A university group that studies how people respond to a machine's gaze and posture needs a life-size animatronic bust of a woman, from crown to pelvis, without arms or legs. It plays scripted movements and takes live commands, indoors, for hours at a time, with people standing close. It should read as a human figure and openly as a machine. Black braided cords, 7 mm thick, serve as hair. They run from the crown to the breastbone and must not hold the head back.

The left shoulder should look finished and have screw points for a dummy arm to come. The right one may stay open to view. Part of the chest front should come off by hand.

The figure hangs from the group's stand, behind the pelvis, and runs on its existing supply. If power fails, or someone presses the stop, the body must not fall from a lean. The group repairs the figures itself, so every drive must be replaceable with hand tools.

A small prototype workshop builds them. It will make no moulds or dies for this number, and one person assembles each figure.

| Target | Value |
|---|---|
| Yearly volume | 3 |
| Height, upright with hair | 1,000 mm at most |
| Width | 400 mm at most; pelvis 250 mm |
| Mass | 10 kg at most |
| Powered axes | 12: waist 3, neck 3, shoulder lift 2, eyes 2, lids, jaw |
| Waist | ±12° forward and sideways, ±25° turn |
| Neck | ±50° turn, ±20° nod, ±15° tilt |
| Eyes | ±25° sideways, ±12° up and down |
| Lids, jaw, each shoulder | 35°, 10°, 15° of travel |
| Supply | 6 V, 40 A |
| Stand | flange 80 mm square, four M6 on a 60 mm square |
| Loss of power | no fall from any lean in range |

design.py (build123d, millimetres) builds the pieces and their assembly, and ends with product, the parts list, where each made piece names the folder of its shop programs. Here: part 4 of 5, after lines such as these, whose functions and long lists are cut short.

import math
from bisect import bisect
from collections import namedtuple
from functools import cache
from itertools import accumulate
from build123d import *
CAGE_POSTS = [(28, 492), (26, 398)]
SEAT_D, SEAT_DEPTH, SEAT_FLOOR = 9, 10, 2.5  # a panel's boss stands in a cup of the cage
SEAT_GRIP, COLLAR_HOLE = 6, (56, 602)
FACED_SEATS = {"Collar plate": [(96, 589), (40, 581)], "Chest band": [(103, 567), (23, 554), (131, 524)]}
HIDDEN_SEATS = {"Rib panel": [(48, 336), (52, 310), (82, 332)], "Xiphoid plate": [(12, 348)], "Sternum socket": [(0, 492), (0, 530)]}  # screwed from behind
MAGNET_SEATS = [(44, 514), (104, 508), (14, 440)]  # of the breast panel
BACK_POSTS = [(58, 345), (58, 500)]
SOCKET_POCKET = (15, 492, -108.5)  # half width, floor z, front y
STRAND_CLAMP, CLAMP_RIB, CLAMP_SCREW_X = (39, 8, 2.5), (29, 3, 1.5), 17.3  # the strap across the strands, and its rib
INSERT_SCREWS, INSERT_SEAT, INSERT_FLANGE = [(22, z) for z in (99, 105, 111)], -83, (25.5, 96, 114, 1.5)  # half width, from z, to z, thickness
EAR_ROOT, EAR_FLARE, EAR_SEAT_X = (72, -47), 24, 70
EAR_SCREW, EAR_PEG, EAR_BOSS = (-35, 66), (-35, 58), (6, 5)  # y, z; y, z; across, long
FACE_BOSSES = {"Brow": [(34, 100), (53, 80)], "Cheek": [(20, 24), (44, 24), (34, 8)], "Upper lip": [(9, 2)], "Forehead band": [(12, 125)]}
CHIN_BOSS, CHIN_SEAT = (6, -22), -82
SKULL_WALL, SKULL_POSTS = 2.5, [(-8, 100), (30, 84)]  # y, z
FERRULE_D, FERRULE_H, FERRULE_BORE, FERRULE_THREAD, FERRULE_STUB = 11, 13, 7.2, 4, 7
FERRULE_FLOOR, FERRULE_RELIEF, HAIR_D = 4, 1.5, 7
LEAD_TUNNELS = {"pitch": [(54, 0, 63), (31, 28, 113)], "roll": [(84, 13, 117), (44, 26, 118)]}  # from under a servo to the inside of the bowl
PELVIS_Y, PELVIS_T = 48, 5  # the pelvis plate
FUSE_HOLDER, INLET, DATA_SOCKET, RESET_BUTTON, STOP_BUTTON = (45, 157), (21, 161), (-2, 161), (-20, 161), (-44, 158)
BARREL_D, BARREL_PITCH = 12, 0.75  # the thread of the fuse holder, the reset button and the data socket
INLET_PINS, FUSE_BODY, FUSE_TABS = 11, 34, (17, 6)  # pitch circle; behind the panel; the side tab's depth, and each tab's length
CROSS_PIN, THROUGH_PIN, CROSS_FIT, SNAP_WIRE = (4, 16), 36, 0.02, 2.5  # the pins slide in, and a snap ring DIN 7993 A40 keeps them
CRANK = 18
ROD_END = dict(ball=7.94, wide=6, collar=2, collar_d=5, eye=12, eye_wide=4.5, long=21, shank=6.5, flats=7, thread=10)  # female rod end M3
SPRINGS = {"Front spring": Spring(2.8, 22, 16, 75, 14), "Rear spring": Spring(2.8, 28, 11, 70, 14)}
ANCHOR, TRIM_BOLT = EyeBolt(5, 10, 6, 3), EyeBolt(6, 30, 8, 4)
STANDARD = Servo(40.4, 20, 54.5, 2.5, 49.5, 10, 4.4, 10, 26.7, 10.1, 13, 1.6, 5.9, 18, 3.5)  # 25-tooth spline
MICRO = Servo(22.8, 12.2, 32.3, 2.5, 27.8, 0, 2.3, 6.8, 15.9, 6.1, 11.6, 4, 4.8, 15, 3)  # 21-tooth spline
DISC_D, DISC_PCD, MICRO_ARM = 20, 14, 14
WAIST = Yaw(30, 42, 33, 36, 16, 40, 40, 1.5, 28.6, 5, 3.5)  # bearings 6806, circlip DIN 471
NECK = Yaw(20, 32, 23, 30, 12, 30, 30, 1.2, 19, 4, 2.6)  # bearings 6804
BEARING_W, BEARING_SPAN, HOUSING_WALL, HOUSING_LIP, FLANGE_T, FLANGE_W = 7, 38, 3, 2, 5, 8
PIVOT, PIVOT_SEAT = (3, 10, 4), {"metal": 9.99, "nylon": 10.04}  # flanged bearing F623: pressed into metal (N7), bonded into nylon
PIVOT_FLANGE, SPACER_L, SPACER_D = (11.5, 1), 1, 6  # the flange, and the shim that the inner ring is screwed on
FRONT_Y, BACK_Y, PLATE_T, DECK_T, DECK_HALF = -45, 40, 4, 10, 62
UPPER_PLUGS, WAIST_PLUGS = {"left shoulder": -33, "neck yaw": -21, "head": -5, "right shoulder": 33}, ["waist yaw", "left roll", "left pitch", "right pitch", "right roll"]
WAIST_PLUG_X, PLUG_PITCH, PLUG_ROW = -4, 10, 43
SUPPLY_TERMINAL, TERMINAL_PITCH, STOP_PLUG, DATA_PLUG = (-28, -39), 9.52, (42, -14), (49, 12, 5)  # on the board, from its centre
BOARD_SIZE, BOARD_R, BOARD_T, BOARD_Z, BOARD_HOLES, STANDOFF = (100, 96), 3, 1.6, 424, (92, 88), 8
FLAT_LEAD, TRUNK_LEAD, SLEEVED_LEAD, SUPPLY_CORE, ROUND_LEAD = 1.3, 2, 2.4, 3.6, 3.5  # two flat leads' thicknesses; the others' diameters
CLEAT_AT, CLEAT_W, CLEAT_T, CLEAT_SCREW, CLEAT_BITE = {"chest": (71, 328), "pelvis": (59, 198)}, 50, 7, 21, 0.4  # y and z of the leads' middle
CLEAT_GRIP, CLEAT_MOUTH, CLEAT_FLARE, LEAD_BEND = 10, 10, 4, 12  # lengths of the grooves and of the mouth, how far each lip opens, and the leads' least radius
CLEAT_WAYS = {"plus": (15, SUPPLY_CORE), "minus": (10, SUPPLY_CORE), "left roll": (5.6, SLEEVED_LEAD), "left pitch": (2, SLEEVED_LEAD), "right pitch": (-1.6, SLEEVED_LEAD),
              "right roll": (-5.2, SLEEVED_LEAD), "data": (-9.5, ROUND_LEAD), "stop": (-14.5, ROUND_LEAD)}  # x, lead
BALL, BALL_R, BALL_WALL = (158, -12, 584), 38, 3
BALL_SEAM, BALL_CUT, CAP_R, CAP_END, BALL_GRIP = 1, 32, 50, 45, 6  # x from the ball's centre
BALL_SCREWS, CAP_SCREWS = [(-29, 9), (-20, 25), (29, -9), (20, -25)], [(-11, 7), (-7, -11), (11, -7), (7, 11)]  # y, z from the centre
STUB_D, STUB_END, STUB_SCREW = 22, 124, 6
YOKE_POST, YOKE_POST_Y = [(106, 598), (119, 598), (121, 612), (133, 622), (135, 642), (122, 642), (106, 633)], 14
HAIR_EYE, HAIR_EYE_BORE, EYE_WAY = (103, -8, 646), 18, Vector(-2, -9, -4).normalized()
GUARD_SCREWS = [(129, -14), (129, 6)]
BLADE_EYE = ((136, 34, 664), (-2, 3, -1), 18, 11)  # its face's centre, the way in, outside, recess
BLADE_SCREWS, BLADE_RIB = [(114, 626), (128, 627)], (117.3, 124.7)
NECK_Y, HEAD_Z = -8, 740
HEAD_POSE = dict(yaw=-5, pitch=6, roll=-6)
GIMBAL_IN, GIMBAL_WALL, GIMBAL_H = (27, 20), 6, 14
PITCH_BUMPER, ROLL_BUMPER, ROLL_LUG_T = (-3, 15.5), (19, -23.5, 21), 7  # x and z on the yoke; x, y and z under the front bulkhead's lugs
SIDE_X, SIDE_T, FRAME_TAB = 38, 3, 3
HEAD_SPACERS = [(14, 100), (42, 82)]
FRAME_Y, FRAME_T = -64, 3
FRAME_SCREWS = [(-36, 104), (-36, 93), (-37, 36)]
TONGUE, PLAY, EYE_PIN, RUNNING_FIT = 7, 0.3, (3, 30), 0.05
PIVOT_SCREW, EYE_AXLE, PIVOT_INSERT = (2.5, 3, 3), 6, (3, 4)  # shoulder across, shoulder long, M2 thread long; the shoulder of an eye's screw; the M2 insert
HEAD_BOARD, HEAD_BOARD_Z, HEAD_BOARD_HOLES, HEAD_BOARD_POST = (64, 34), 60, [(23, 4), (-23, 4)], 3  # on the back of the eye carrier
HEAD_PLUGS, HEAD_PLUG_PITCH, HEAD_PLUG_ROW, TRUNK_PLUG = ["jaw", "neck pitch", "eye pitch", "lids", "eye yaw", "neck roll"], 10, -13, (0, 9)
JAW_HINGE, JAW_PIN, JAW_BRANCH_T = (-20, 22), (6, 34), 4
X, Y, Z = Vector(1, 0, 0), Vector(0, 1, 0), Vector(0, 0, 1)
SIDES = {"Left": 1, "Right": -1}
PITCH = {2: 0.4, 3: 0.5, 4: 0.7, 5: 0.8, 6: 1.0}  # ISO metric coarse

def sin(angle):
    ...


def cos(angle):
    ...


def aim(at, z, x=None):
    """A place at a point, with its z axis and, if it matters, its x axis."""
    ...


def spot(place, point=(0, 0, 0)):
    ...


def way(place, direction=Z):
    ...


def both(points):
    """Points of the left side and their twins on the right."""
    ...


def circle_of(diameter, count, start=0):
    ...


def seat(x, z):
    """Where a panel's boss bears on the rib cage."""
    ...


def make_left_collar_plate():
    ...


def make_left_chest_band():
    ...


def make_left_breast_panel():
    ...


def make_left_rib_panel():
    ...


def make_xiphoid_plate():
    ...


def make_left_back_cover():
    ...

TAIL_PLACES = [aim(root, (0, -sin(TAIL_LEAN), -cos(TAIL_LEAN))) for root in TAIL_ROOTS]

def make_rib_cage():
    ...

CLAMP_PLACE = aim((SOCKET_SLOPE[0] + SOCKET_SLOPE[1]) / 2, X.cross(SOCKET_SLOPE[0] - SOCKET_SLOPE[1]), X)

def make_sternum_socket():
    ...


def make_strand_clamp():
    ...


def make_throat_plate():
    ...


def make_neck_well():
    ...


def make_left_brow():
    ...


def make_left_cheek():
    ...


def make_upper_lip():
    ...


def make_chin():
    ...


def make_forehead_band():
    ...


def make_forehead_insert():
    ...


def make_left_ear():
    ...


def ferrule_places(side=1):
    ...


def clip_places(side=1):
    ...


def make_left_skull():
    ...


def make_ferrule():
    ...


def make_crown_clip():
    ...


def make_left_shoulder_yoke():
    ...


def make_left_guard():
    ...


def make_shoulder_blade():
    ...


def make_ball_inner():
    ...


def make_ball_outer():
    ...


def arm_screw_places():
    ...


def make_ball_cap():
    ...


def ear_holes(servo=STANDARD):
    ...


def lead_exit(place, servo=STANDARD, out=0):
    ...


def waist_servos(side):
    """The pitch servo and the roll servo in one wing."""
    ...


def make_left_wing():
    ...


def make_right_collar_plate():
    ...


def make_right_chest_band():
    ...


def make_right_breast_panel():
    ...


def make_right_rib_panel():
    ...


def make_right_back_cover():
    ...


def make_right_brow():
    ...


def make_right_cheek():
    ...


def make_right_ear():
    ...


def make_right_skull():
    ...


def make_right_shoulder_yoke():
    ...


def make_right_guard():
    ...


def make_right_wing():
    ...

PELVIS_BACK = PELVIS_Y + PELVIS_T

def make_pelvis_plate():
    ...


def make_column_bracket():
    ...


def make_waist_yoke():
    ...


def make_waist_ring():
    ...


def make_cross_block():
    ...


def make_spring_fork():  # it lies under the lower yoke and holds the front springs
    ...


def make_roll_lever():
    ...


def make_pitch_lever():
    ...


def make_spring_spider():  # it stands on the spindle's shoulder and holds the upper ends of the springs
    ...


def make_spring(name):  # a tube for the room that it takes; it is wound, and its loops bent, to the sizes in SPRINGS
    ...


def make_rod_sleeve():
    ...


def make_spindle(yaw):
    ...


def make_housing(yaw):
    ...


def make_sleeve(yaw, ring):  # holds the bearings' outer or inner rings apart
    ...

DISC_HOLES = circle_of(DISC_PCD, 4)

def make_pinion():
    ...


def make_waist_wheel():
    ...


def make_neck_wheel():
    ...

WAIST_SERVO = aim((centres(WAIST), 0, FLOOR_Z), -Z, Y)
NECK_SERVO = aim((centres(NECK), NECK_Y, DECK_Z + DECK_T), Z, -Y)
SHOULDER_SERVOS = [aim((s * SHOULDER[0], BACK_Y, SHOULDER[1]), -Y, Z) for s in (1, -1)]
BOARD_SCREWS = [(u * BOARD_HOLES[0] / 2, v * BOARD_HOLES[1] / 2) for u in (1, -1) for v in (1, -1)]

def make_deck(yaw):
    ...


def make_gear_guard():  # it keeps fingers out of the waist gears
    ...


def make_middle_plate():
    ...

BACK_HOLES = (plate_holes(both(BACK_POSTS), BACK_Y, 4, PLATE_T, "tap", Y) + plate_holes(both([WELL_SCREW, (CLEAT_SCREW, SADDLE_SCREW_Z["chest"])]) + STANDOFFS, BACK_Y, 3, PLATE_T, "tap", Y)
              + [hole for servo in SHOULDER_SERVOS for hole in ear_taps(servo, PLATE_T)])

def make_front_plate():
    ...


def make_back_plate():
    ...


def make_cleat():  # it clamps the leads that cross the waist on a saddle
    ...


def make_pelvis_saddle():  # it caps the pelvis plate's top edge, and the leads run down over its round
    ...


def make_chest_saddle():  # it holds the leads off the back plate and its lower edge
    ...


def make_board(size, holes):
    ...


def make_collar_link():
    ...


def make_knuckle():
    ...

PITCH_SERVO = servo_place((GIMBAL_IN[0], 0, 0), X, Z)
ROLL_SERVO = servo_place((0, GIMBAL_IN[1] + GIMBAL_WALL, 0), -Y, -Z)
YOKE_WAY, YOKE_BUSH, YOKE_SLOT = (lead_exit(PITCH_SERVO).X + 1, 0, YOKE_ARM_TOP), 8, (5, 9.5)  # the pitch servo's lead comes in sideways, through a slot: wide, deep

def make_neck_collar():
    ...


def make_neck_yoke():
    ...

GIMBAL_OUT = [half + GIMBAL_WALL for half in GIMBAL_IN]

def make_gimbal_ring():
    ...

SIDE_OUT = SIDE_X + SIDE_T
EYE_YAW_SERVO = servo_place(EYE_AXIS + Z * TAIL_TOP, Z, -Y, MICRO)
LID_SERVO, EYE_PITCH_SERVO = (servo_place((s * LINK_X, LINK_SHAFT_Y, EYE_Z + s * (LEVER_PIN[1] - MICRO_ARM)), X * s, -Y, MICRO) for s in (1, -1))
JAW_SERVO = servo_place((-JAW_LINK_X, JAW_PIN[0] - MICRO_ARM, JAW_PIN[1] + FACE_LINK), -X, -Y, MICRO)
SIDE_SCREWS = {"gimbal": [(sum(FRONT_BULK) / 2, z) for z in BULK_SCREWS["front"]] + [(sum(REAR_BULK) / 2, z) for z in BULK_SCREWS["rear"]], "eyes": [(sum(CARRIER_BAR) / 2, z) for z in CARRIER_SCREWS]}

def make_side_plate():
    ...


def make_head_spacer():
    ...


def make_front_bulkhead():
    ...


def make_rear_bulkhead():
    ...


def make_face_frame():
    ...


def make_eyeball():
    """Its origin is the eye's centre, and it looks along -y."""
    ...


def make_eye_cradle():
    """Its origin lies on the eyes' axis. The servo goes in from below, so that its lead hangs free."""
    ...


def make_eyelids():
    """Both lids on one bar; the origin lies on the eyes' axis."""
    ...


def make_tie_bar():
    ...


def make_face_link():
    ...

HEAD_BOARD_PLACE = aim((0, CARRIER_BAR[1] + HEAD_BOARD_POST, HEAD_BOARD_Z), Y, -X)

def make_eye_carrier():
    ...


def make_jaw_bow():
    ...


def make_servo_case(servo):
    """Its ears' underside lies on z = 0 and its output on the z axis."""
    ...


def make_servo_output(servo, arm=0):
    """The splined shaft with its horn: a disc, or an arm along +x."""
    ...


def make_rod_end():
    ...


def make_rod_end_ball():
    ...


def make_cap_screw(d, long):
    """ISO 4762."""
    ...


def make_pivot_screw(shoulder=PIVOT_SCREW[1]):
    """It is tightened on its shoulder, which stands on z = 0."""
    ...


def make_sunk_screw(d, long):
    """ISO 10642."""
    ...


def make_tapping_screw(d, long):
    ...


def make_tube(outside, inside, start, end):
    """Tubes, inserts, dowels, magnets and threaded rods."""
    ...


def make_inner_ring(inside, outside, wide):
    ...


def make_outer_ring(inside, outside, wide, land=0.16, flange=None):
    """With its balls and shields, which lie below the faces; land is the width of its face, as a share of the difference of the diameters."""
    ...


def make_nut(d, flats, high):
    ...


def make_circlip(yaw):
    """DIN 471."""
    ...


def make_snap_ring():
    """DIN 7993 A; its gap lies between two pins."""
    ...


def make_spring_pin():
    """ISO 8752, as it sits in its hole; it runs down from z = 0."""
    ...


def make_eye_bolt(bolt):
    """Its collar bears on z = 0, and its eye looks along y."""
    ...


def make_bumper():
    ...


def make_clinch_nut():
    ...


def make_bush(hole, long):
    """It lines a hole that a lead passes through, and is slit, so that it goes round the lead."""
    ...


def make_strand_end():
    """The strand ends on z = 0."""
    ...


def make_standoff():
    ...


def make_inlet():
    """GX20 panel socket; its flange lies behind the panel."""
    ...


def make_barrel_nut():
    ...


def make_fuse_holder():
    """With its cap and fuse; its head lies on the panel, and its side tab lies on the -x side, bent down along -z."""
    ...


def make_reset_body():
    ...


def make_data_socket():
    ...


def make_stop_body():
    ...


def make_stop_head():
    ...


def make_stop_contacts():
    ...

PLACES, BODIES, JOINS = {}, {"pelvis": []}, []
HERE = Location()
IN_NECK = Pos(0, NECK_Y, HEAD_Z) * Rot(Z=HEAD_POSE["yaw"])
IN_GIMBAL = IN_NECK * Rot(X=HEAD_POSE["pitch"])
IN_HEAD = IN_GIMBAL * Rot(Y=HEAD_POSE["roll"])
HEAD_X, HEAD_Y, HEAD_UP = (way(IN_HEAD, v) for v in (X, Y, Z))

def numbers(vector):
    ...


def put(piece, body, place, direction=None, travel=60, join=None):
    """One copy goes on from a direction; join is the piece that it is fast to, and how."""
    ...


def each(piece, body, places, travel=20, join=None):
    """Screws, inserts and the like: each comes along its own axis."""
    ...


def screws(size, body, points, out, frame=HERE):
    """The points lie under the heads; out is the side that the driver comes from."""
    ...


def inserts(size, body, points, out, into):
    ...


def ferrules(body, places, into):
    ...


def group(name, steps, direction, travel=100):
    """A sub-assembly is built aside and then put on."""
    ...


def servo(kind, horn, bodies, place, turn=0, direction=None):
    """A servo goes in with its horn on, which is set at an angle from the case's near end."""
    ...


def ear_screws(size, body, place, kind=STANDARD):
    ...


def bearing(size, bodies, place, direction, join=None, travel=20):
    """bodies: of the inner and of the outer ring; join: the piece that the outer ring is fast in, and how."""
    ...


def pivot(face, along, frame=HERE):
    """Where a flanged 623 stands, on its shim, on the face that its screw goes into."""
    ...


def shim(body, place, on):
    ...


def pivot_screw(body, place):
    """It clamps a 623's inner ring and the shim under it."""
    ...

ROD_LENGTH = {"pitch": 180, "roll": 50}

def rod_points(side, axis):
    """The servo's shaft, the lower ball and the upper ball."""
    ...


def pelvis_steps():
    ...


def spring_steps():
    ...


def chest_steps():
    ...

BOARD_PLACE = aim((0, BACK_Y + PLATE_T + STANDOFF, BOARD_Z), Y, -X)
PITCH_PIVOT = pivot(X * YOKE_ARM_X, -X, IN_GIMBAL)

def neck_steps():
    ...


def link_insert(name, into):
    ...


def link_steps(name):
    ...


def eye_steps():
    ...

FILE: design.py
def head_steps():
    def side_screws(side, *which):
        return screws("2.9x9.5", "head", [(side * SIDE_OUT, *p) for key in which for p in SIDE_SCREWS[key]], X * side, IN_HEAD)
    roll_pivot, hinges = pivot(-Y * GIMBAL_OUT[1], -Y, IN_GIMBAL), {side: pivot((side * SIDE_OUT, *JAW_HINGE), X * side, IN_HEAD) for side in SIDES.values()}
    steps = put("Rear bulkhead", "head", IN_HEAD) + servo("Neck servo", "disc", ("head", "gimbal"), IN_HEAD * ROLL_SERVO, HEAD_POSE["roll"]) + ear_screws("3.9x13", "head", IN_HEAD * ROLL_SERVO)
    ring = put("Gimbal ring", "gimbal", IN_GIMBAL) + bearing("623", ("neck", "gimbal"), PITCH_PIVOT, -way(PITCH_PIVOT), ("Gimbal ring", "press")) + shim("gimbal", roll_pivot, "Gimbal ring")
    steps += group("gimbal ring", ring, -HEAD_Y, 30) + each("Cap screw M3x10", "gimbal", [IN_GIMBAL * aim((u, GIMBAL_IN[1], 0), -Y) for u in (DISC_PCD / 2, -DISC_PCD / 2)], 65)
    front = put("Front bulkhead", "head", IN_HEAD) + bearing("623", ("gimbal", "head"), roll_pivot, HEAD_Y, ("Front bulkhead", "glue"))
    front += each("Bumper", "head", [IN_HEAD * aim(p, -Z) for p in both([ROLL_BUMPER])], 10, ("Front bulkhead", "press"))
    steps += group("front bulkhead", front, -HEAD_Y, 20) + pivot_screw("gimbal", roll_pivot)
    jaw_servo = IN_HEAD * JAW_SERVO
    right = put("Side plate", "head", IN_HEAD * Pos(-SIDE_OUT, 0, 0)) + servo("Face servo", "arm", ("head", "jaw horn"), jaw_servo, 180, HEAD_X) + screws("M2x6", "head", ear_holes(MICRO), -Z, jaw_servo)
    steps += group("right side plate", right + shim("head", hinges[-1], "Side plate"), -HEAD_X, 40) + side_screws(-1, "gimbal") + group("eye unit", eye_steps(), HEAD_X, 100) + side_screws(-1, "eyes")
    bars = [IN_HEAD * aim((0, *p), X) for p in HEAD_SPACERS]
    steps += each("Head spacer", "head", bars, 40) + put("Side plate", "head", IN_HEAD * Pos(SIDE_X, 0, 0), HEAD_X, 30) + side_screws(1, "gimbal", "eyes") + shim("head", hinges[1], "Side plate")
    steps += each("Head rod", "head", [bar * Pos(0, 0, HEAD_ROD / 2) for bar in bars], HEAD_ROD + 5)
    steps += each("Nut M4", "head", [IN_HEAD * aim((side * SIDE_OUT, *p), X * side) for p in HEAD_SPACERS for side in (1, -1)], 10)
    jaw = put("Jaw bow", "jaw", IN_HEAD) + link_insert("jaw", "Jaw bow") + [s for hinge in hinges.values() for s in bearing("623", ("head", "jaw"), hinge, -way(hinge), ("Jaw bow", "glue"))]
    jaw += put("Chin", "jaw", IN_HEAD, -HEAD_Y, 30) + screws("2.2x9.5", "jaw", [(x, CHIN_SEAT + 3, z) for x, z in both([CHIN_BOSS])], Y, IN_HEAD)
    steps += group("jaw", jaw, -HEAD_UP, 70)
    for hinge in hinges.values():
        steps += pivot_screw("head", hinge)
    steps += link_steps("jaw")
    face = put("Face frame", "head", IN_HEAD) + put("Forehead insert", "head", IN_HEAD, -HEAD_Y, 20) + screws("2.2x6.5", "head", [(x, INSERT_SEAT - INSERT_FLANGE[3], z) for x, z in both(INSERT_SCREWS)], -Y, IN_HEAD)
    for piece in ("Forehead band", "Left brow", "Right brow", "Left cheek", "Right cheek", "Upper lip"):
        face += put(piece, "head", IN_HEAD, -HEAD_Y, 50)
    face += screws("2.2x9.5", "head", [(x, FRAME_Y + FRAME_T, z) for points in FACE_BOSSES.values() for x, z in both(points)], Y, IN_HEAD)
    steps += group("face", face, -HEAD_Y, 80)
    for side in SIDES.values():
        steps += screws("M3x6", "head", [(side * (SIDE_OUT + FRAME_TAB), *p) for p in FRAME_SCREWS], X * side, IN_HEAD)
    steps = group("head", steps, Z) + screws("M3x10", "gimbal", [(GIMBAL_OUT[0], u, 0) for u in (DISC_PCD / 2, -DISC_PCD / 2)], X, IN_GIMBAL)
    return steps + pivot_screw("neck", PITCH_PIVOT)


def skull_steps():
    """The head is on the neck by now, and the trunk and the neck pitch lead are plugged into its board from behind."""
    steps = []
    for name, side in SIDES.items():
        skull = put(f"{name} skull", "head", IN_HEAD) + ferrules("head", [IN_HEAD * place for place in ferrule_places(side)], f"{name} skull")
        for clip in clip_places(side):
            skull += each("Crown clip", "head", [IN_HEAD * clip], 10) + screws("2.2x9.5", "head", [Z * 3], Z, IN_HEAD * clip)
        skull += put(f"{name} ear", "head", IN_HEAD, HEAD_X * side, 15) + screws("2.2x9.5", "head", [(side * (EAR_SEAT_X - 8), *EAR_SCREW)], -X * side, IN_HEAD)
        steps += group(f"{name.lower()} skull", skull, HEAD_X * side + HEAD_Y * 0.3, 80) + screws("M3x6", "head", [(side * (SIDE_OUT + 3), *p) for p in SKULL_POSTS], X * side, IN_HEAD)
    return steps


HEAD_ROD = 90


def shell_steps():
    def seats(points, side):
        return [Vector(side * (p := seat(x, z)).X, p.Y, p.Z) for x, z in points]
    cage = put("Rib cage", "chest", HERE) + each("Magnet", "chest", [aim(p + Y * 3, -Y) for side in (1, -1) for p in seats(MAGNET_SEATS, side)], 20, ("Rib cage", "glue"))
    cage += ferrules("chest", TAIL_PLACES, "Rib cage")
    hidden = [(f"{name} rib panel", seats(HIDDEN_SEATS["Rib panel"], side)) for name, side in SIDES.items()] + [(piece, seats(both(HIDDEN_SEATS[piece]), 1)) for piece in ("Xiphoid plate", "Sternum socket")]
    for piece, points in hidden:
        cage += group(piece.lower(), put(piece, "chest", HERE) + inserts("M3x5", "chest", points, Y, piece), -Y, 40) + screws("M3x8", "chest", [p + Y * SEAT_FLOOR for p in points], Y)
    steps = group("rib cage", cage, -Y) + screws("M4x8", "chest", [(x, FRONT_Y - PLATE_T - 4, z) for x, z in both(CAGE_POSTS)], -Y)
    for k, (name, side) in enumerate(SIDES.items()):
        for piece, points in FACED_SEATS.items():
            steps += put(f"{name} {piece.lower()}", "chest", HERE, -Y, 80) + screws("2.2x13", "chest", [p - Y * SEAT_GRIP for p in seats(points, side)], -Y)
        panel, count = f"{name} breast panel", len(MAGNET_SEATS)
        parts = put(panel, "chest", HERE) + each("Magnet", "chest", [aim(p - Y * 3, Y) for p in seats(MAGNET_SEATS, side)], 10, (panel, "glue"))
        JOINS.extend([f"Magnet-{k * count + i + 1}", f"Magnet-{(2 + k) * count + i + 1}", "magnet"] for i in range(count))
        steps += group(panel.lower(), parts, -Y, 60)
        steps += put(f"{name} back cover", "chest", HERE, Y + X * side * 0.15, 160) + screws("M4x8", "chest", [(side * x, BACK_Y + PLATE_T + 4, z) for x, z in BACK_POSTS], Y)
        body = f"{name.lower()} shoulder"
        steps += put(f"{name} guard", body, HERE, Z + X * side * 0.6 - Y * 0.3, 40) + screws("2.9x9.5", body, [(side * x, y, YOKE_POST[4][1] + 2.5) for x, y in GUARD_SCREWS], Z)
    body, ball = "left shoulder", Pos(BALL)
    steps += put("Shoulder blade", body, HERE, Y * 3 + Z, 40) + screws("2.9x13", body, [(x, YOKE_POST_Y + 4, z) for x, z in BLADE_SCREWS], Y)
    inward = Vector(BLADE_EYE[1]).normalized()
    steps += screws("3.9x13", body, [Vector(BLADE_EYE[0]) + inward * 4], -inward)
    steps += put("Inner ball half", body, ball, X) + screws("2.9x13", body, [(STUB_END - BALL[0] + BALL_WALL, 0, z) for z in (STUB_SCREW, -STUB_SCREW)], X, ball)
    steps += put("Outer ball half", body, ball, X) + screws("2.2x13", body, [(BALL_SEAM + BALL_GRIP, *p) for p in BALL_SCREWS], X, ball)
    steps += put("Ball cap", body, ball, X) + screws("2.9x19", body, [(CAP_END - 2, *p) for p in CAP_SCREWS], X, ball)
    steps += each("Tapping screw 2.9x6.5", body, [ball * place for place in arm_screw_places()], 10)
    for *_, above, end in TAILS[1:]:
        cap = aim(end, Vector(above) - Vector(end))
        steps += put("Strand end", "chest", cap, way(cap, -Z), 15)
    return steps + put("Strand clamp", "chest", CLAMP_PLACE, way(CLAMP_PLACE), 20) + screws("2.2x9.5", "chest", both([(CLAMP_SCREW_X, 0, STRAND_CLAMP[2])]), Z, CLAMP_PLACE)


@cache
def order():
    """The shells go on last, when every lead is plugged in."""
    return pelvis_steps() + spring_steps() + chest_steps() + neck_steps() + head_steps() + skull_steps() + shell_steps()


def copies(piece, part):
    order()
    return [place * part for place in PLACES[piece]]


# ---------------------------------------------------------------- cables
def on(body, points, frame=HERE):
    return [(body, spot(frame, p)) for p in points]


def cable(d, finish, through):
    return {"d": d, "finish": finish, "through": [[body, numbers(at), numbers(heading.normalized())] for body, at, heading in through]}


def bends(d, corners):
    """A way that runs straight from corner to corner, and bends at a little over three diameters, or at a corner's own radius."""
    points = [corner[1] for corner in corners]
    runs = [(b - a).normalized() for a, b in zip(points, points[1:])]
    through = [(*corners[0], runs[0])]
    for (body, p, *wide), before, after in zip(corners[1:], runs, runs[1:]):
        half, radius = before.get_angle(after) / 2, max([3.3 * d, *wide])
        back, middle = radius * sin(half) / cos(half), (body, p + (after - before) * radius * (1 / cos(half) - 1) / (2 * sin(half)), before + after)
        through += [(body, p - before * back, before), *[middle] * (half > 25), (body, p + after * back, after)]
    return through + [(*corners[-1], runs[-1])]


def laid(d, finish, corners):
    return cable(d, finish, bends(d, corners))


def draped(d, finish, stations, headings):
    """A strand that sweeps through its stations; headings: those that are set, by station."""
    points = [p for _, p in stations]
    runs = [b - a for a, b in zip(points, points[1:])]
    free = [runs[0]] + [a.normalized() * b.length + b.normalized() * a.length for a, b in zip(runs, runs[1:])] + [runs[-1]]
    for k, heading in headings.items():
        free[k] = heading
    return cable(d, finish, [(*station, heading) for station, heading in zip(stations, free)])


SLEEVE, RIBBON = "black fabric", "black plastic"
SOCKET_DOWN = Vector(0, -1, -4)
HAIR = [  # side, ferrule, way over the head, free bow down to the shoulder, place in its eye, way across the collar, place in the socket
    (1, 3, [(22, -7, 160), (21, 50, 140), (16, 86, 85)], [(16, 81, 779), (12, 71, 716), (33, 66, 685), (75, 40, 673)], 0, [(90, -37, 638), (48, -69, 606), (13, -84, 566)], (7.2, -99)),
    (1, 0, [(33, -27, 156), (32, 37, 141), (27, 84, 87)], [(25, 79, 779), (17, 67, 715), (34, 53, 676), (74, 32, 665)], 1, [(84, -34, 633), (42, -65, 609), (8, -78, 568)], (3.6, -92.8)),
    (1, 4, [(40, 8, 149), (42, 55, 122), (37, 83, 74)], [(31, 80, 776), (24, 74, 716), (40, 63, 679), (82, 38, 661)], 2, [(92, -37, 632), (53, -71, 597), (13, -78, 561)], (10.8, -92.8)),
    (1, 1, [(53, -22, 147), (64, 10, 130), (72, 24, 72)], [(63, 36, 772), (54, 42, 736), (52, 6, 688)], None, [(45, -48, 652), (20, -72, 612), (4, -84, 570)], (0, -99)),
    (1, 2, [(86, -18, 136), (128, -18, 106), (139, 3, 51)], [(124, 9, 754), (97, 38, 714), (56, 4, 674)], None, [(52, -56, 650), (26, -78, 610), (8, -90, 570)], (3.6, -105)),
    (-1, 3, [(-22, -7, 159), (-22, 49, 139), (-34, 103, 84)], [(-50, 129, 762), (-79, 100, 695), (-92, 51, 666)], 1, [(-80, -32, 634), (-42, -63, 607), (-7, -80, 567)], (-3.6, -92.8)),
    (-1, 0, [(-33, -28, 155), (-37, 40, 145), (-60, 90, 82)], [(-76, 118, 757), (-103, 102, 697), (-108, 52, 666)], 0, [(-87, -35, 638), (-48, -66, 604), (-13, -84, 566)], (-7.2, -99)),
    (-1, 1, [(-52, -23, 148), (-56, 23, 131), (-76, 63, 77)], [(-93, 97, 752), (-118, 97, 702), (-122, 49, 665)], 2, [(-91, -37, 633), (-53, -71, 596), (-13, -78, 560)], (-10.8, -92.8)),
    (-1, 4, [(-39, 7, 148), (-35, 54, 124), (-41, 84, 75)], [(-36, 80, 764), (-51, 58, 698), (-82, 4, 660)], None, [(-68, -40, 640), (-31, -71, 606), (-7, -88, 570)], (-3.6, -105)),
    (-1, 2, [(-87, -7, 134), (-85, 22, 94), (-83, 39, 58)], [(-90, 66, 746), (-98, 70, 698), (-86, 10, 664)], None, [(-78, -47, 639), (-43, -77, 603), (-15, -91, 567)], (-10.8, -105)),
]
TAILS = [[(-28, -90, 280), (-32, -95, 235), (-41, -97, 166), (-54, -99, 100), (-66, -100, 57), (-81, -100, 40)], [(-15, -92, 280), (-21, -96, 245), (-25, -96, 212)], [(0, -91, 280), (-7, -96, 240), (-13, -96, 206)]]


def hair():
    strands = []
    for side, k, crown, nape, eye, collar, (x, y) in HAIR:
        ferrule, body = IN_HEAD * ferrule_places(side)[k], "left shoulder" if side > 0 else "right shoulder"
        stations = on("head", [Z * FERRULE_FLOOR, Z * FERRULE_H], ferrule) + on("head", crown, IN_HEAD) + on("chest", nape)
        headings = {0: way(ferrule), 1: way(ferrule), -2: SOCKET_DOWN, -1: SOCKET_DOWN}
        if eye is not None:
            at = spot(aim(HAIR_EYE, EYE_WAY, Z.cross(EYE_WAY)), circle_of(1.2 * HAIR_D, 3, 90)[eye])
            headings[len(stations)] = Vector(side * EYE_WAY.X, EYE_WAY.Y, EYE_WAY.Z)
            stations += on(body, [(side * at.X, at.Y, at.Z)])
        end = Vector(x, y, SOCKET_POCKET[1] + 1)
        strands.append(draped(HAIR_D, SLEEVE, stations + on("chest", [*collar, end - SOCKET_DOWN * 9, end]), headings))
    return strands + [draped(HAIR_D, SLEEVE, on("chest", [Z * FERRULE_FLOOR, Z * FERRULE_H], place) + on("chest", tail), {0: way(place), 1: way(place)}) for place, tail in zip(TAIL_PLACES, TAILS)]


LOOM_Y, HEAD_LOOM_Y = 72, 35  # the leads lie this far back, behind the plugs of each board
LOOP = (134, 262)  # y and z of the middle of the slack behind the waist


def plug_place(name):
    """Where a plug stands on its board."""
    if name in HEAD_PLUGS:
        return ((len(HEAD_PLUGS) - 1) / 2 - HEAD_PLUGS.index(name)) * HEAD_PLUG_PITCH, HEAD_PLUG_ROW
    if name in UPPER_PLUGS:
        return UPPER_PLUGS[name], PLUG_ROW
    return WAIST_PLUG_X + WAIST_PLUGS.index(name) * PLUG_PITCH, -PLUG_ROW


def from_plug(place):
    at = spot(BOARD_PLACE, (*place, BOARD_T))
    return on("chest", [at, (at.X, LOOM_Y, at.Z)])


def from_head_plug(place, y):
    at = spot(HEAD_BOARD_PLACE, (*place, BOARD_T))
    return on("head", [at, (at.X, y, at.Z)], IN_HEAD)


def into(body, place, frame=HERE, servo=STANDARD, straight=5):
    return on(body, [lead_exit(place, servo, straight), lead_exit(place, servo)], frame)


def upper_leads():
    ways = {
        "left shoulder": on("chest", [(36, LOOM_Y, 540), (22, 63, 570), (22, 63, 605)]) + into("chest", SHOULDER_SERVOS[0]),
        "right shoulder": on("chest", [(-36, LOOM_Y, 540), (-22, 63, 570), (-22, 63, 605)]) + into("chest", SHOULDER_SERVOS[1]),
        "neck yaw": on("chest", [(30, LOOM_Y, 494), (37.5, 30, 494), (37.5, -23, 494)]) + into("chest", NECK_SERVO)}
    trunk = on("chest", [(18, LOOM_Y, 488), (18, 30, 488), (15, 16, 458), (0, NECK_Y, 458)])  # it twists along the length of the column
    trunk += on("neck", [(0, 0, -61), (0, 19, -61), (3, 19, -44), (7, 11.4, -28), (7, 11.4, -4)], IN_NECK) + on("head", [(9, 13, 22), (10, 22, 34), (10, 40, 44)], IN_HEAD)
    leads = [laid(FLAT_LEAD, RIBBON, from_plug(plug_place(name)) + ways[name]) for name in ways]
    return leads + [laid(TRUNK_LEAD, RIBBON, from_plug(plug_place("head")) + trunk + from_head_plug(TRUNK_PLUG, 40)[::-1])]


def head_leads():
    def head(*points):
        return on("head", points, IN_HEAD)
    ways = {
        "jaw": head((-25, HEAD_LOOM_Y, 91), (-23.6, -19.1, 91)) + into("head", JAW_SERVO, IN_HEAD, MICRO),
        "neck pitch": head((-15, HEAD_LOOM_Y, 34), (-29, 20, 34), (-29, -1, 34)) + into("neck", PITCH_SERVO, IN_NECK, straight=23),
        "eye pitch": head((-5, HEAD_LOOM_Y, 38), (-5, -31.6, 38)) + into("head", EYE_PITCH_SERVO, IN_HEAD, MICRO, 4.5),
        "lids": head((5, HEAD_LOOM_Y, 38), (5, -31.6, 38)) + into("head", LID_SERVO, IN_HEAD, MICRO, 4.5),
        "eye yaw": head((15, HEAD_LOOM_Y, 36), (15, 8, 36), (1, -14, 35), (1, -34, 19)) + on("eye cradle", [(0, -85, 16)], IN_HEAD) + into("eye cradle", EYE_YAW_SERVO, IN_HEAD, MICRO),
        "neck roll": head((15, 67, -15)) + into("head", ROLL_SERVO, IN_HEAD)}
    return [laid(FLAT_LEAD, RIBBON, from_head_plug(plug_place(name), 67 if name == "neck roll" else HEAD_LOOM_Y) + ways[name]) for name in HEAD_PLUGS]


def across_waist(name, chest, pelvis):
    """From its way in the chest through both cleats to its way in the pelvis; the loop between them is long enough for all three waist axes at their ends."""
    x, d = CLEAT_WAYS[name]
    (high_y, high), (low_y, low) = CLEAT_AT.values()
    lead_in, lead_out = CLEAT_GRIP / 2 + LEAD_BEND, CLEAT_GRIP / 2 + CLEAT_MOUTH / 2
    above = bends(d, chest + [("chest", Vector(x, high_y - lead_in, high), LEAD_BEND), ("chest", Vector(x, high_y + lead_out, high))])
    below = bends(d, [("pelvis", Vector(x, low_y + lead_out, low)), ("pelvis", Vector(x, low_y - lead_in + 2, low), LEAD_BEND)] + pelvis)
    return cable(d, SLEEVE, above + [("lumbar", Vector(x, *LOOP), -Z)] + below)


WAIST_LEADS = {  # way through the chest; way down the pelvis, behind the column and inside the springs, to the tunnel in its wing
    "left roll": ([(-6, 70, 368), (5.6, 55, 352)], [(5.6, 29, 167), (32, 27, 150), (32, 31, 118)]),
    "left pitch": ([(-16, 70, 368), (2, 55, 350)], [(2, 25, 164), (27, 23, 151), (27, 26, 128)]),
    "right pitch": ([(-26, 70, 368), (-1.6, 55, 348)], [(-1.6, 25, 164), (-27, 23, 151), (-27, 26, 128)]),
    "right roll": ([(-36, 70, 367), (-5.2, 55, 346)], [(-5.2, 29, 167), (-32, 27, 150), (-32, 31, 118)])}


def waist_leads():
    leads = [laid(FLAT_LEAD, RIBBON, from_plug(plug_place("waist yaw")) + on("chest", [(30, 66, 356), (36, 30, 350)]) + into("chest", WAIST_SERVO, straight=8))]
    for name, (chest, pelvis) in WAIST_LEADS.items():
        side, axis = SIDES[name.split()[0].capitalize()], name.split()[1]
        place, tunnel = waist_servos(side)[axis == "roll"], [(side * x, y, z) for x, y, z in LEAD_TUNNELS[axis][::-1]]
        down = lead_exit(place).Z - tunnel[-1][2]
        leads.append(across_waist(name, from_plug(plug_place(name)) + on("chest", chest), on("pelvis", pelvis + tunnel[:1 + (axis == "pitch")]) + into("pelvis", place, straight=down)))
    return leads

def supply_leads():
    """Each core is soldered along the two pins of its pole: minus to the upper pair, and the link to the fuse to the lower."""
    (x, z), (fuse_x, fuse_z), pin, pins_y = INLET, FUSE_HOLDER, INLET_PINS / 2 * cos(45), PELVIS_Y - 12
    ways = {"plus": [(20, 30, 180), (fuse_x - 2, PELVIS_BACK - FUSE_BODY - 3, 176), (fuse_x - 2, PELVIS_BACK - FUSE_BODY - 3, fuse_z)], "minus": [(8, pins_y, z + pin), (x + pin, pins_y, z + pin)]}
    leads = [laid(SUPPLY_CORE, SLEEVE, on("pelvis", [(x - pin, pins_y, z - pin), (fuse_x - BARREL_D / 2, pins_y, fuse_z)]))]
    for side, (name, pelvis) in zip((1, -1), ways.items()):
        at = spot(BOARD_PLACE, (SUPPLY_TERMINAL[0] - side * TERMINAL_PITCH / 2, SUPPLY_TERMINAL[1], BOARD_T + 4))
        leads.append(across_waist(name, on("chest", [at, (at.X, at.Y, 372), (CLEAT_WAYS[name][0], 54, 348)]), on("pelvis", pelvis)))
    return leads


def control_leads():
    (x, z), tabs_y = STOP_BUTTON, PELVIS_BACK - 32
    stop = across_waist("stop", from_plug(STOP_PLUG) + on("chest", [(-45, 70, 374), (-14.5, 55.5, 350)]), on("pelvis", [(-19, 30, 180), (x, tabs_y, 180), (x, tabs_y, z)]))
    reset = on("pelvis", [(x + 5, tabs_y, z), (-30, tabs_y + 1, RESET_BUTTON[1]), (RESET_BUTTON[0] - 2.5, PELVIS_BACK - 22, RESET_BUTTON[1])])
    usb = spot(BOARD_PLACE, (*DATA_PLUG[:2], BOARD_T + DATA_PLUG[2]))
    data = across_waist("data", on("chest", [usb, usb - X * 30, (-70, 50, 368), (-9.5, 51, 358)]), on("pelvis", [(-9.5, 38, 178), (DATA_SOCKET[0] - 2, PELVIS_BACK - 16, DATA_SOCKET[1] + 4)]))
    return [stop, laid(SLEEVED_LEAD, SLEEVE, reset), data]


# ---------------------------------------------------------------- product
NYLON, RESIN, ALUMINIUM = "PA12", "resin", "aluminium 6061-T6"
WHITE, BLACK, SILVER, BLUE, ANODISED = "#ecebe6 paint", "#1c1c1e plastic", "#a9abad paint", "#24578c anodised aluminium", "#222326 anodised aluminium"


def thread(d, start, end, male=False, pitch=None):
    return {"male": male, "d": d, "pitch": pitch or PITCH[d], "from": numbers(start), "to": numbers(end)}


THREADS = {"Ferrule": [thread(FERRULE_THREAD, (0, 0, -FERRULE_STUB), (0, 0, -FERRULE_RELIEF), True)]}


def made(material, finish, *pieces):
    return {piece: {"folder": piece.lower().replace(" ", "_"), "material": material, "finish": finish, **({"threads": THREADS[piece]} if piece in THREADS else {})} for piece in pieces}


def unit(name, material, finish, grams, threads=(), **more):
    return {"bought": name, "material": material, "finish": finish, "grams": grams, "threads": list(threads), **more}


def servo_pieces(kind, name, grams, *horns):
    size, d, arm, horn_grams = (MICRO, 2, MICRO_ARM, 1) if kind == "Face servo" else (STANDARD, 3, CRANK, 4)
    holes = {"disc": DISC_HOLES, "arm": [(arm, 0)]}
    return {kind: unit(name, "pa6, glass-filled", "black plastic", grams),
            **{f"{kind} {horn}": unit(name, "aluminium", "aluminium", horn_grams, [thread(d, (*p, size.stack), (*p, size.stack - size.horn_t)) for p in holes[horn]]) for horn in horns}}


def joint(name, on, moves, at, axis, span=None, frame=HERE, kind="hinge"):
    return {"name": name, "type": kind, "on": on, "moves": moves, "at": numbers(spot(frame, at)), "axis": numbers(way(frame, axis)), **({"range": span if kind == "ball" else list(span)} if span else {})}


def loop(bodies, at, axis, frame=HERE, **more):
    return {"between": list(bodies), "at": numbers(spot(frame, at)), "axis": numbers(way(frame, axis)), **more}


def about(name, half):
    return -half - HEAD_POSE[name], half - HEAD_POSE[name]


def drive(name, case, output, rated, peak, speed, turns_with=None):
    return {"joint": name, "by": [case, output], "rated": rated, "peak": peak, "speed": speed, "brake": False, **({"with": turns_with} if turns_with else {})}


# Rated is half of a servo's stall torque or less (a third at the waist), through the least ratio in the range: 2.06 in pitch, 2.27 in roll.
# Two servos work each waist tilt, and are rated together: the left one holds position; the right one is given its partner's current,
# so they share the load and can't fight. Against the springs they hold 3.6 N m at most.
# There are no brakes. Without power the springs draw the chest back from any full lean with 2.2 N m or more, 1.8 if they are 5% off;
# the trim bolts set where it rests, by 2 degrees a millimetre. Head and shoulders settle on their stops.
DRIVES = [
    drive("waist pitch", "Waist servo-2", "Waist servo arm-2", 5.5, 16, 30, "waist roll"),  # with Waist servo-4
    drive("waist roll", "Waist servo-1", "Waist servo arm-1", 6, 18, 30, "waist pitch"),  # with Waist servo-3
    drive("waist yaw", "Waist servo-5", "Waist servo disc-1", 2.6, 7.5, 45),
    drive("left shoulder", "Shoulder servo-1", "Shoulder servo disc-1", 1, 2, 60),
    drive("right shoulder", "Shoulder servo-2", "Shoulder servo disc-2", 1, 2, 60),
    drive("neck yaw", "Neck servo-1", "Neck servo disc-1", 1.5, 4.5, 120),
    drive("neck pitch", "Neck servo-2", "Neck servo disc-2", 1.5, 3.2, 120),
    drive("neck roll", "Neck servo-3", "Neck servo disc-3", 1.5, 3.2, 120),
    drive("jaw", "Face servo-1", "Face servo arm-1", 0.11, 0.33, 150),
    drive("eye yaw", "Face servo-2", "Face servo arm-2", 0.06, 0.18, 570),
    drive("eyelids", "Face servo-3", "Face servo arm-3", 0.08, 0.24, 280),
    drive("eye pitch", "Face servo-4", "Face servo arm-4", 0.08, 0.24, 400),
]
NECK_STOPS, SHOULDER_REST = {"pitch": 29.4, "roll": 22.9}, -4.6  # degrees, just past each range


def pose(seconds, **angles):
    return {"move": {axis["joint"]: angles.get(axis["joint"].replace(" ", "_"), 0) for axis in DRIVES}, "seconds": seconds}


if __name__ == "__main__":
    assembly = Compound(children=[
        *copies("Pelvis plate", make_pelvis_plate()),  # Pelvis plate
        *copies("Clinch nut", make_clinch_nut()),  # Clinch nut
        *copies("Power inlet", make_inlet()),  # Power inlet
        *copies("Inlet nut", make_nut(20, 23, 2)),  # Inlet nut
        *copies("Stop button", make_stop_body()),  # Stop button
        *copies("Stop button head", make_stop_head()),  # Stop button head
        *copies("Stop button nut", make_tube(20, 16, -4, 0)),  # Stop button nut
        *copies("Stop button contacts", make_stop_contacts()),  # Stop button contacts
        *copies("Reset button", make_reset_body()),  # Reset button
        *copies("Reset button head", make_tube(9, 0, -1, 1.8)),  # Reset button head
        *copies("Reset button nut", make_barrel_nut()),  # Reset button nut
        *copies("Data socket", make_data_socket()),  # Data socket
        *copies("Data socket nut", make_barrel_nut()),  # Data socket nut
        *copies("Fuse holder", make_fuse_holder()),  # Fuse holder
        *copies("Fuse holder nut", make_barrel_nut()),  # Fuse holder nut
        *copies("Column bracket", make_column_bracket()),  # Column bracket
        *copies("Spring fork", make_spring_fork()),  # Spring fork
        *copies("Spring anchor", make_eye_bolt(ANCHOR)),  # Spring anchor
        *copies("Nut M5", make_nut(5, 8, 4.7)),  # Nut M5
        *copies("Trim bolt", make_eye_bolt(TRIM_BOLT)),  # Trim bolt
        *copies("Thin nut M6", make_nut(6, 10, 3.2)),  # Thin nut M6
        *copies("Pelvis saddle", make_pelvis_saddle()),  # Pelvis saddle
        *copies("Chest saddle", make_chest_saddle()),  # Chest saddle
        *copies("Cable cleat", make_cleat()),  # Cable cleat
        *copies("Waist yoke", make_waist_yoke()),  # Waist yoke
        *copies("Waist ring", make_waist_ring()),  # Waist ring
        *copies("Cross block", make_cross_block()),  # Cross block
        *copies("Through pin", make_tube(CROSS_PIN[0], 0, 0, THROUGH_PIN)),  # Through pin
        *copies("Snap ring", make_snap_ring()),  # Snap ring
        *copies("Cross pin", make_tube(CROSS_PIN[0], 0, 0, CROSS_PIN[1])),  # Cross pin
        *copies("Waist spindle", make_spindle(WAIST)),  # Waist spindle
        *copies("Roll lever", make_roll_lever()),  # Roll lever
        *copies("Pitch lever", make_pitch_lever()),  # Pitch lever
        *copies("Spring spider", make_spring_spider()),  # Spring spider
        *copies("Front spring", make_spring("Front spring")),  # Front spring
        *copies("Rear spring", make_spring("Rear spring")),  # Rear spring
        *copies("Spring pin", make_spring_pin()),  # Spring pin
        *copies("Waist wheel", make_waist_wheel()),  # Waist wheel
        *copies("Left wing", make_left_wing()),  # Left wing
        *copies("Insert M4x6", make_tube(5, 4, -6, 0)),  # Insert M4x6
        *copies("Roll rod", make_tube(3, 0, -ROD_LENGTH["roll"], 0)),  # Roll rod
        *copies("Nut M3", make_nut(3, 5.5, 2.4)),  # Nut M3
        *copies("Rod end", make_rod_end()),  # Rod end
        *copies("Rod end ball", make_rod_end_ball()),  # Rod end ball
        *copies("Waist servo", make_servo_case(STANDARD)),  # Waist servo
        *copies("Waist servo arm", make_servo_output(STANDARD, CRANK)),  # Waist servo arm
        *copies("Spacer", make_tube(SPACER_D, PIVOT[0] + 0.1, 0, SPACER_L)),  # Spacer
        *copies("Pitch rod", make_tube(3, 0, -ROD_LENGTH["pitch"], 0)),  # Pitch rod
        *copies("Rod sleeve", make_rod_sleeve()),  # Rod sleeve
        *copies("Pubic pin", make_tube(4, 0, 0, 20)),  # Pubic pin
        *copies("Right wing", make_right_wing()),  # Right wing
        *copies("Lock nut M3", make_nut(3, 5.5, 4)),  # Lock nut M3
        *copies("Waist housing", make_housing(WAIST)),  # Waist housing
        *copies("Bearing 6806 inner", make_inner_ring(WAIST.journal, WAIST.outer, BEARING_W)),  # Bearing 6806 inner
        *copies("Bearing 6806 outer", make_outer_ring(WAIST.journal, WAIST.outer, BEARING_W, 0.11)),  # Bearing 6806 outer
        *copies("Waist sleeve", make_sleeve(WAIST, "outer")),  # Waist sleeve
        *copies("Waist inner sleeve", make_sleeve(WAIST, "inner")),  # Waist inner sleeve
        *copies("Waist deck", make_deck(WAIST)),  # Waist deck
        *copies("Waist servo disc", make_servo_output(STANDARD)),  # Waist servo disc
        *copies("Pinion", make_pinion()),  # Pinion
        *copies("Gear guard", make_gear_guard()),  # Gear guard
        *copies("Circlip for 6806", make_circlip(WAIST)),  # Circlip for 6806
        *copies("Neck housing", make_housing(NECK)),  # Neck housing
        *copies("Bearing 6804 inner", make_inner_ring(NECK.journal, NECK.outer, BEARING_W)),  # Bearing 6804 inner
        *copies("Bearing 6804 outer", make_outer_ring(NECK.journal, NECK.outer, BEARING_W)),  # Bearing 6804 outer
        *copies("Neck sleeve", make_sleeve(NECK, "outer")),  # Neck sleeve
        *copies("Neck inner sleeve", make_sleeve(NECK, "inner")),  # Neck inner sleeve
        *copies("Neck deck", make_deck(NECK)),  # Neck deck
        *copies("Neck servo", make_servo_case(STANDARD)),  # Neck servo
        *copies("Neck servo disc", make_servo_output(STANDARD)),  # Neck servo disc
        *copies("Neck column", make_spindle(NECK)),  # Neck column
        *copies("Neck wheel", make_neck_wheel()),  # Neck wheel
        *copies("Circlip for 6804", make_circlip(NECK)),  # Circlip for 6804
        *copies("Back plate", make_back_plate()),  # Back plate
        *copies("Front plate", make_front_plate()),  # Front plate
        *copies("Shoulder servo", make_servo_case(STANDARD)),  # Shoulder servo
        *copies("Shoulder servo disc", make_servo_output(STANDARD)),  # Shoulder servo disc
        *copies("Left shoulder yoke", make_left_shoulder_yoke()),  # Left shoulder yoke
        *copies("Collar link", make_collar_link()),  # Collar link
        *copies("Bearing 623 inner", make_inner_ring(*PIVOT)),  # Bearing 623 inner
        *copies("Bearing 623 outer", make_outer_ring(*PIVOT, flange=PIVOT_FLANGE)),  # Bearing 623 outer
        *copies("Right shoulder yoke", make_right_shoulder_yoke()),  # Right shoulder yoke
        *copies("Middle plate", make_middle_plate()),  # Middle plate
        *copies("Knuckle", make_knuckle()),  # Knuckle
        *copies("Standoff", make_standoff()),  # Standoff
        *copies("Servo board", make_board(BOARD_SIZE, BOARD_SCREWS)),  # Servo board
        *copies("Neck well", make_neck_well()),  # Neck well
        *copies("Throat plate", make_throat_plate()),  # Throat plate
        *copies("Rib cage", make_rib_cage()),  # Rib cage
        *copies("Magnet", make_tube(6, 0, 0, 3)),  # Magnet
        *copies("Ferrule", make_ferrule()),  # Ferrule
        *copies("Left rib panel", make_left_rib_panel()),  # Left rib panel
        *copies("Insert M3x5", make_tube(4, 3, -5, 0)),  # Insert M3x5
        *copies("Right rib panel", make_right_rib_panel()),  # Right rib panel
        *copies("Xiphoid plate", make_xiphoid_plate()),  # Xiphoid plate
        *copies("Sternum socket", make_sternum_socket()),  # Sternum socket
        *copies("Strand clamp", make_strand_clamp()),  # Strand clamp
        *copies("Strand end", make_strand_end()),  # Strand end
        *copies("Left collar plate", make_left_collar_plate()),  # Left collar plate
        *copies("Left chest band", make_left_chest_band()),  # Left chest band
        *copies("Left breast panel", make_left_breast_panel()),  # Left breast panel
        *copies("Left back cover", make_left_back_cover()),  # Left back cover
        *copies("Left guard", make_left_guard()),  # Left guard
        *copies("Right collar plate", make_right_collar_plate()),  # Right collar plate
        *copies("Right chest band", make_right_chest_band()),  # Right chest band
        *copies("Right breast panel", make_right_breast_panel()),  # Right breast panel
        *copies("Right back cover", make_right_back_cover()),  # Right back cover
        *copies("Right guard", make_right_guard()),  # Right guard
        *copies("Shoulder blade", make_shoulder_blade()),  # Shoulder blade
        *copies("Inner ball half", make_ball_inner()),  # Inner ball half
        *copies("Outer ball half", make_ball_outer()),  # Outer ball half
        *copies("Ball cap", make_ball_cap()),  # Ball cap
        *copies("Neck collar", make_neck_collar()),  # Neck collar
        *copies("Neck yoke", make_neck_yoke()),  # Neck yoke
        *copies("Yoke bush", make_bush(YOKE_BUSH, 9)),  # Yoke bush
        *copies("Bumper", make_bumper()),  # Bumper
        *copies("Rear bulkhead", make_rear_bulkhead()),  # Rear bulkhead
        *copies("Gimbal ring", make_gimbal_ring()),  # Gimbal ring
        *copies("Front bulkhead", make_front_bulkhead()),  # Front bulkhead
        *copies("Side plate", make_side_plate()),  # Side plate
        *copies("Face servo", make_servo_case(MICRO)),  # Face servo
        *copies("Face servo arm", make_servo_output(MICRO, MICRO_ARM)),  # Face servo arm
        *copies("Eye cradle", make_eye_cradle()),  # Eye cradle
        *copies("Eyeball", make_eyeball()),  # Eyeball
        *copies("Tie bar", make_tie_bar()),  # Tie bar
        *copies("Pivot screw", make_pivot_screw()),  # Pivot screw
        *copies("Eye axle", make_pivot_screw(EYE_AXLE)),  # Eye axle
        *copies("Insert M2x4", make_tube(PIVOT_INSERT[0], 2, -PIVOT_INSERT[1], 0)),  # Insert M2x4
        *copies("Head board", make_board(HEAD_BOARD, HEAD_BOARD_HOLES)),  # Head board
        *copies("Eye carrier", make_eye_carrier()),  # Eye carrier
        *copies("Eyelids", make_eyelids()),  # Eyelids
        *copies("Eye pin", make_tube(EYE_PIN[0], 0, 0, EYE_PIN[1])),  # Eye pin
        *copies("Face link", make_face_link()),  # Face link
        *copies("Head spacer", make_head_spacer()),  # Head spacer
        *copies("Head rod", make_tube(4, 0, -HEAD_ROD, 0)),  # Head rod
        *copies("Nut M4", make_nut(4, 7, 3.2)),  # Nut M4
        *copies("Jaw bow", make_jaw_bow()),  # Jaw bow
        *copies("Chin", make_chin()),  # Chin
        *copies("Face frame", make_face_frame()),  # Face frame
        *copies("Forehead insert", make_forehead_insert()),  # Forehead insert
        *copies("Forehead band", make_forehead_band()),  # Forehead band
        *copies("Left brow", make_left_brow()),  # Left brow
        *copies("Right brow", make_right_brow()),  # Right brow
        *copies("Left cheek", make_left_cheek()),  # Left cheek
        *copies("Right cheek", make_right_cheek()),  # Right cheek
        *copies("Upper lip", make_upper_lip()),  # Upper lip
        *copies("Left skull", make_left_skull()),  # Left skull
        *copies("Crown clip", make_crown_clip()),  # Crown clip
        *copies("Left ear", make_left_ear()),  # Left ear
        *copies("Right skull", make_right_skull()),  # Right skull
        *copies("Right ear", make_right_ear()),  # Right ear
        *copies("Cap screw M2x6", make_cap_screw(2, 6)),  # Cap screw M2x6
        *copies("Cap screw M3x6", make_cap_screw(3, 6)),  # Cap screw M3x6
        *copies("Cap screw M3x8", make_cap_screw(3, 8)),  # Cap screw M3x8
        *copies("Cap screw M3x10", make_cap_screw(3, 10)),  # Cap screw M3x10
        *copies("Cap screw M3x12", make_cap_screw(3, 12)),  # Cap screw M3x12
        *copies("Cap screw M3x16", make_cap_screw(3, 16)),  # Cap screw M3x16
        *copies("Cap screw M3x25", make_cap_screw(3, 25)),  # Cap screw M3x25
        *copies("Cap screw M3x30", make_cap_screw(3, 30)),  # Cap screw M3x30
        *copies("Cap screw M4x8", make_cap_screw(4, 8)),  # Cap screw M4x8
        *copies("Cap screw M4x10", make_cap_screw(4, 10)),  # Cap screw M4x10
        *copies("Cap screw M4x12", make_cap_screw(4, 12)),  # Cap screw M4x12
        *copies("Cap screw M4x14", make_cap_screw(4, 14)),  # Cap screw M4x14
        *copies("Cap screw M4x25", make_cap_screw(4, 25)),  # Cap screw M4x25
        *copies("Cap screw M4x30", make_cap_screw(4, 30)),  # Cap screw M4x30
        *copies("Sunk screw M5x12", make_sunk_screw(5, 12)),  # Sunk screw M5x12
        *copies("Tapping screw 2.2x6.5", make_tapping_screw(2.2, 6.5)),  # Tapping screw 2.2x6.5
        *copies("Tapping screw 2.2x9.5", make_tapping_screw(2.2, 9.5)),  # Tapping screw 2.2x9.5
        *copies("Tapping screw 2.2x13", make_tapping_screw(2.2, 13)),  # Tapping screw 2.2x13
        *copies("Tapping screw 2.9x6.5", make_tapping_screw(2.9, 6.5)),  # Tapping screw 2.9x6.5
        *copies("Tapping screw 2.9x9.5", make_tapping_screw(2.9, 9.5)),  # Tapping screw 2.9x9.5
        *copies("Tapping screw 2.9x13", make_tapping_screw(2.9, 13)),  # Tapping screw 2.9x13
        *copies("Tapping screw 2.9x16", make_tapping_screw(2.9, 16)),  # Tapping screw 2.9x16
        *copies("Tapping screw 2.9x19", make_tapping_screw(2.9, 19)),  # Tapping screw 2.9x19
        *copies("Tapping screw 3.9x13", make_tapping_screw(3.9, 13)),  # Tapping screw 3.9x13
    ])

    ROD_END_NAME, STOP_NAME = "rod end with tapped shank M3, steel ball with a collar, bore 3 x 8 wide, 2.4 kN", "latching mushroom stop button, 16 mm hole, one opening contact, 24 V 2 A"
    INLET_NAME, RESET_NAME = "round panel connector M20 x 1, keyed, 4 solder pins of 20 A", "momentary push button for a 12 mm hole, one closing contact, 24 V 2 A"
    DATA_NAME, BUS = "USB-C panel socket M12 with its own lead and plug, 5 V 0.5 A", "with encoder and read-back of position, current and temperature"
    FUSE_NAME = "panel fuse holder M12 with screw cap and solder tabs, and its fuse 6.3 x 32, quick-acting, 32 V 30 A"
    BARREL, BARREL_NUT = (thread(BARREL_D, (0, 0, -long), (0, 0, 0), male, BARREL_PITCH) for long, male in ((12, True), (3, False)))
    RODS = [(f"{name.lower()} {axis}", *rod_points(side, axis)) for name, side in SIDES.items() for axis in ROD_LENGTH]
    HORNS = {"lid": LID_SERVO, "eye pitch": EYE_PITCH_SERVO, "jaw": JAW_SERVO}
    product = {
        "name": "Animatronic bust",
        "yearly": 3,
        "stands": False,
        "mounted": ["Pelvis plate-1"],  # to the flange of a stand, 80 square at most
        "pieces": {
            **made(NYLON, SILVER, "Left wing", "Right wing"),
            **made(NYLON, WHITE, "Left collar plate", "Right collar plate", "Left chest band", "Right chest band", "Left breast panel", "Right breast panel",
                   "Left rib panel", "Right rib panel", "Xiphoid plate", "Left back cover", "Right back cover", "Left guard", "Right guard", "Inner ball half",
                   "Outer ball half"),
            **made(NYLON, BLACK, "Rib cage", "Sternum socket", "Neck well", "Left shoulder yoke", "Right shoulder yoke", "Shoulder blade", "Ball cap", "Left skull",
                   "Right skull", "Face frame", "Front bulkhead", "Rear bulkhead", "Eye carrier", "Eye cradle", "Tie bar", "Face link", "Jaw bow", "Gear guard",
                   "Pelvis saddle", "Chest saddle", "Cable cleat", "Strand clamp"),
            **made("stainless steel 304", "stainless steel", "Rod sleeve"),
            **made("spring steel", "blackened steel", *SPRINGS),
            **made(RESIN, WHITE, "Left brow", "Right brow", "Left cheek", "Right cheek", "Upper lip", "Chin", "Forehead band", "Left ear", "Right ear"),
            **made(RESIN, "#d8d6d0 paint", "Throat plate"),
            **made(RESIN, "#8c9db8 paint", "Forehead insert"),
            **made(RESIN, "#303236 paint", "Eyeball"),
            **made(NYLON, "#b4b2ae paint", "Eyelids"),
            **made(RESIN, SILVER, "Crown clip"),
            **made("mild steel S235", "black paint", "Pelvis plate", "Spring fork", "Spring spider"),
            **made(ALUMINIUM, ANODISED, "Column bracket", "Front plate", "Back plate", "Middle plate", "Side plate", "Pitch lever", "Waist deck", "Neck deck",
                   "Waist spindle"),
            **made(ALUMINIUM, BLUE, "Roll lever", "Neck collar"),
            **made("stainless steel 303", "stainless steel", "Waist yoke", "Knuckle"),
            **made("brass C360", "brass", "Waist ring", "Cross block", "Pinion"),
            **made(ALUMINIUM, "aluminium", "Waist wheel", "Neck wheel", "Collar link", "Neck yoke", "Gimbal ring", "Head spacer", "Waist housing", "Waist sleeve",
                   "Waist inner sleeve", "Neck housing", "Neck sleeve", "Neck inner sleeve"),
            **made(ALUMINIUM, "#55565a anodised aluminium", "Ferrule", "Neck column"),
            **made("FR4", "green plastic", "Servo board", "Head board"),
            **servo_pieces("Waist servo", f"serial bus servo 40 x 20 {BUS}, steel gears, aluminium horn, 4 N m, 6 V 3.2 A", 68, "arm", "disc"),
            **servo_pieces("Neck servo", f"serial bus servo 40 x 20 {BUS}, steel gears, aluminium horn, 3.2 N m, 6 V 2.3 A", 63, "disc"),
            **servo_pieces("Shoulder servo", f"serial bus servo 40 x 20 {BUS}, metal gears, aluminium horn, 2 N m, 6 V 1.8 A", 58, "disc"),
            **servo_pieces("Face servo", "micro serial bus servo 23 x 12 with read-back of position, metal gears, aluminium arm, 0.18 N m, 6 V 0.7 A", 12.7, "arm"),
            "Rod end": unit(ROD_END_NAME, "zinc steel", "blackened steel", 4.5, [thread(3, (0, 0, -ROD_END["long"]), (0, 0, ROD_END["thread"] - ROD_END["long"]))]),
            "Rod end ball": unit(ROD_END_NAME, "bearing steel", "chrome", 1.7),
            "Power inlet": unit(INLET_NAME, "zinc alloy, nickel plated", "nickel", 19, [thread(20, (0, 0, 0), (0, 0, 13), True, 1)]),
            "Inlet nut": unit(INLET_NAME, "brass, nickel plated", "nickel", 2.4, [thread(20, (0, 0, 0), (0, 0, 2), False, 1)]),
            "Stop button": unit(STOP_NAME, "pa6", "black plastic", 5, [thread(16, (0, 0, -12), (0, 0, -0.5), True, 1)]),
            "Stop button head": unit(STOP_NAME, "pa6", "red plastic", 6),
            "Stop button nut": unit(STOP_NAME, "pa6", "grey plastic", 1.5, [thread(16, (0, 0, -4), (0, 0, 0), False, 1)]),
            "Stop button contacts": unit(STOP_NAME, "pa6", "grey plastic", 5),
            "Reset button": unit(RESET_NAME, "brass, nickel plated", "nickel", 5, [BARREL]),
            "Reset button head": unit(RESET_NAME, "pa6", "blue plastic", 0.3),
            "Reset button nut": unit(RESET_NAME, "brass, nickel plated", "nickel", 1.1, [BARREL_NUT]),
            "Data socket": unit(DATA_NAME, "pa6", "black plastic", 3, [BARREL]),
            "Data socket nut": unit(DATA_NAME, "brass, nickel plated", "nickel", 1.1, [BARREL_NUT]),
            "Fuse holder": unit(FUSE_NAME, "pbt, glass-filled", "black plastic", 11, [BARREL]),
            "Fuse holder nut": unit(FUSE_NAME, "brass, nickel plated", "nickel", 1.1, [BARREL_NUT]),
            "Standoff": unit("brass standoff M3 x 8, male-female", "brass", "brass", 1.7, [thread(3, (0, 0, 0), (0, 0, -6), True), thread(3, (0, 0, STANDOFF), (0, 0, STANDOFF - 6))]),
            "Cross pin": unit("hardened dowel pin ISO 8734, 4 m6 x 16", "hardened steel", "steel", 1.6),
            "Through pin": unit("hardened dowel pin ISO 8734, 4 m6 x 36", "hardened steel", "steel", 3.5),
            "Snap ring": unit("round wire snap ring DIN 7993 A40, on a shaft 40, wire 2.5", "spring steel", "steel", 4.6, flexible=True),
            "Spring pin": unit("slotted spring pin ISO 8752 3 x 10, heavy duty, 6.32 kN", "spring steel", "blackened steel", 0.326, flexible=True),
            **{piece: unit(f"eye bolt M{bolt.d} x {bolt.long} with a collar and a closed round eye of {bolt.hole}, A2-70", "stainless steel", "stainless steel", grams, [thread(bolt.d, (0, 0, -bolt.long), (0, 0, 0), True)])
               for piece, bolt, grams in (("Spring anchor", ANCHOR, 3.8), ("Trim bolt", TRIM_BOLT, 10.5))},
            "Strand end": unit("end cap for a 7 mm cord, 9 x 9, glued on", "brass, nickel plated", "nickel", 2),
            "Spacer": unit("shim ring DIN 988 3 x 6 x 1", "steel", "steel", 0.16),
            "Bumper": unit("push-in rubber bumper 8 x 4 for a 3 mm hole", "rubber", "black rubber", 0.3),
            "Eye pin": unit("centre-grooved pin ISO 8742, 3 x 30", "steel", "steel", 1.7),
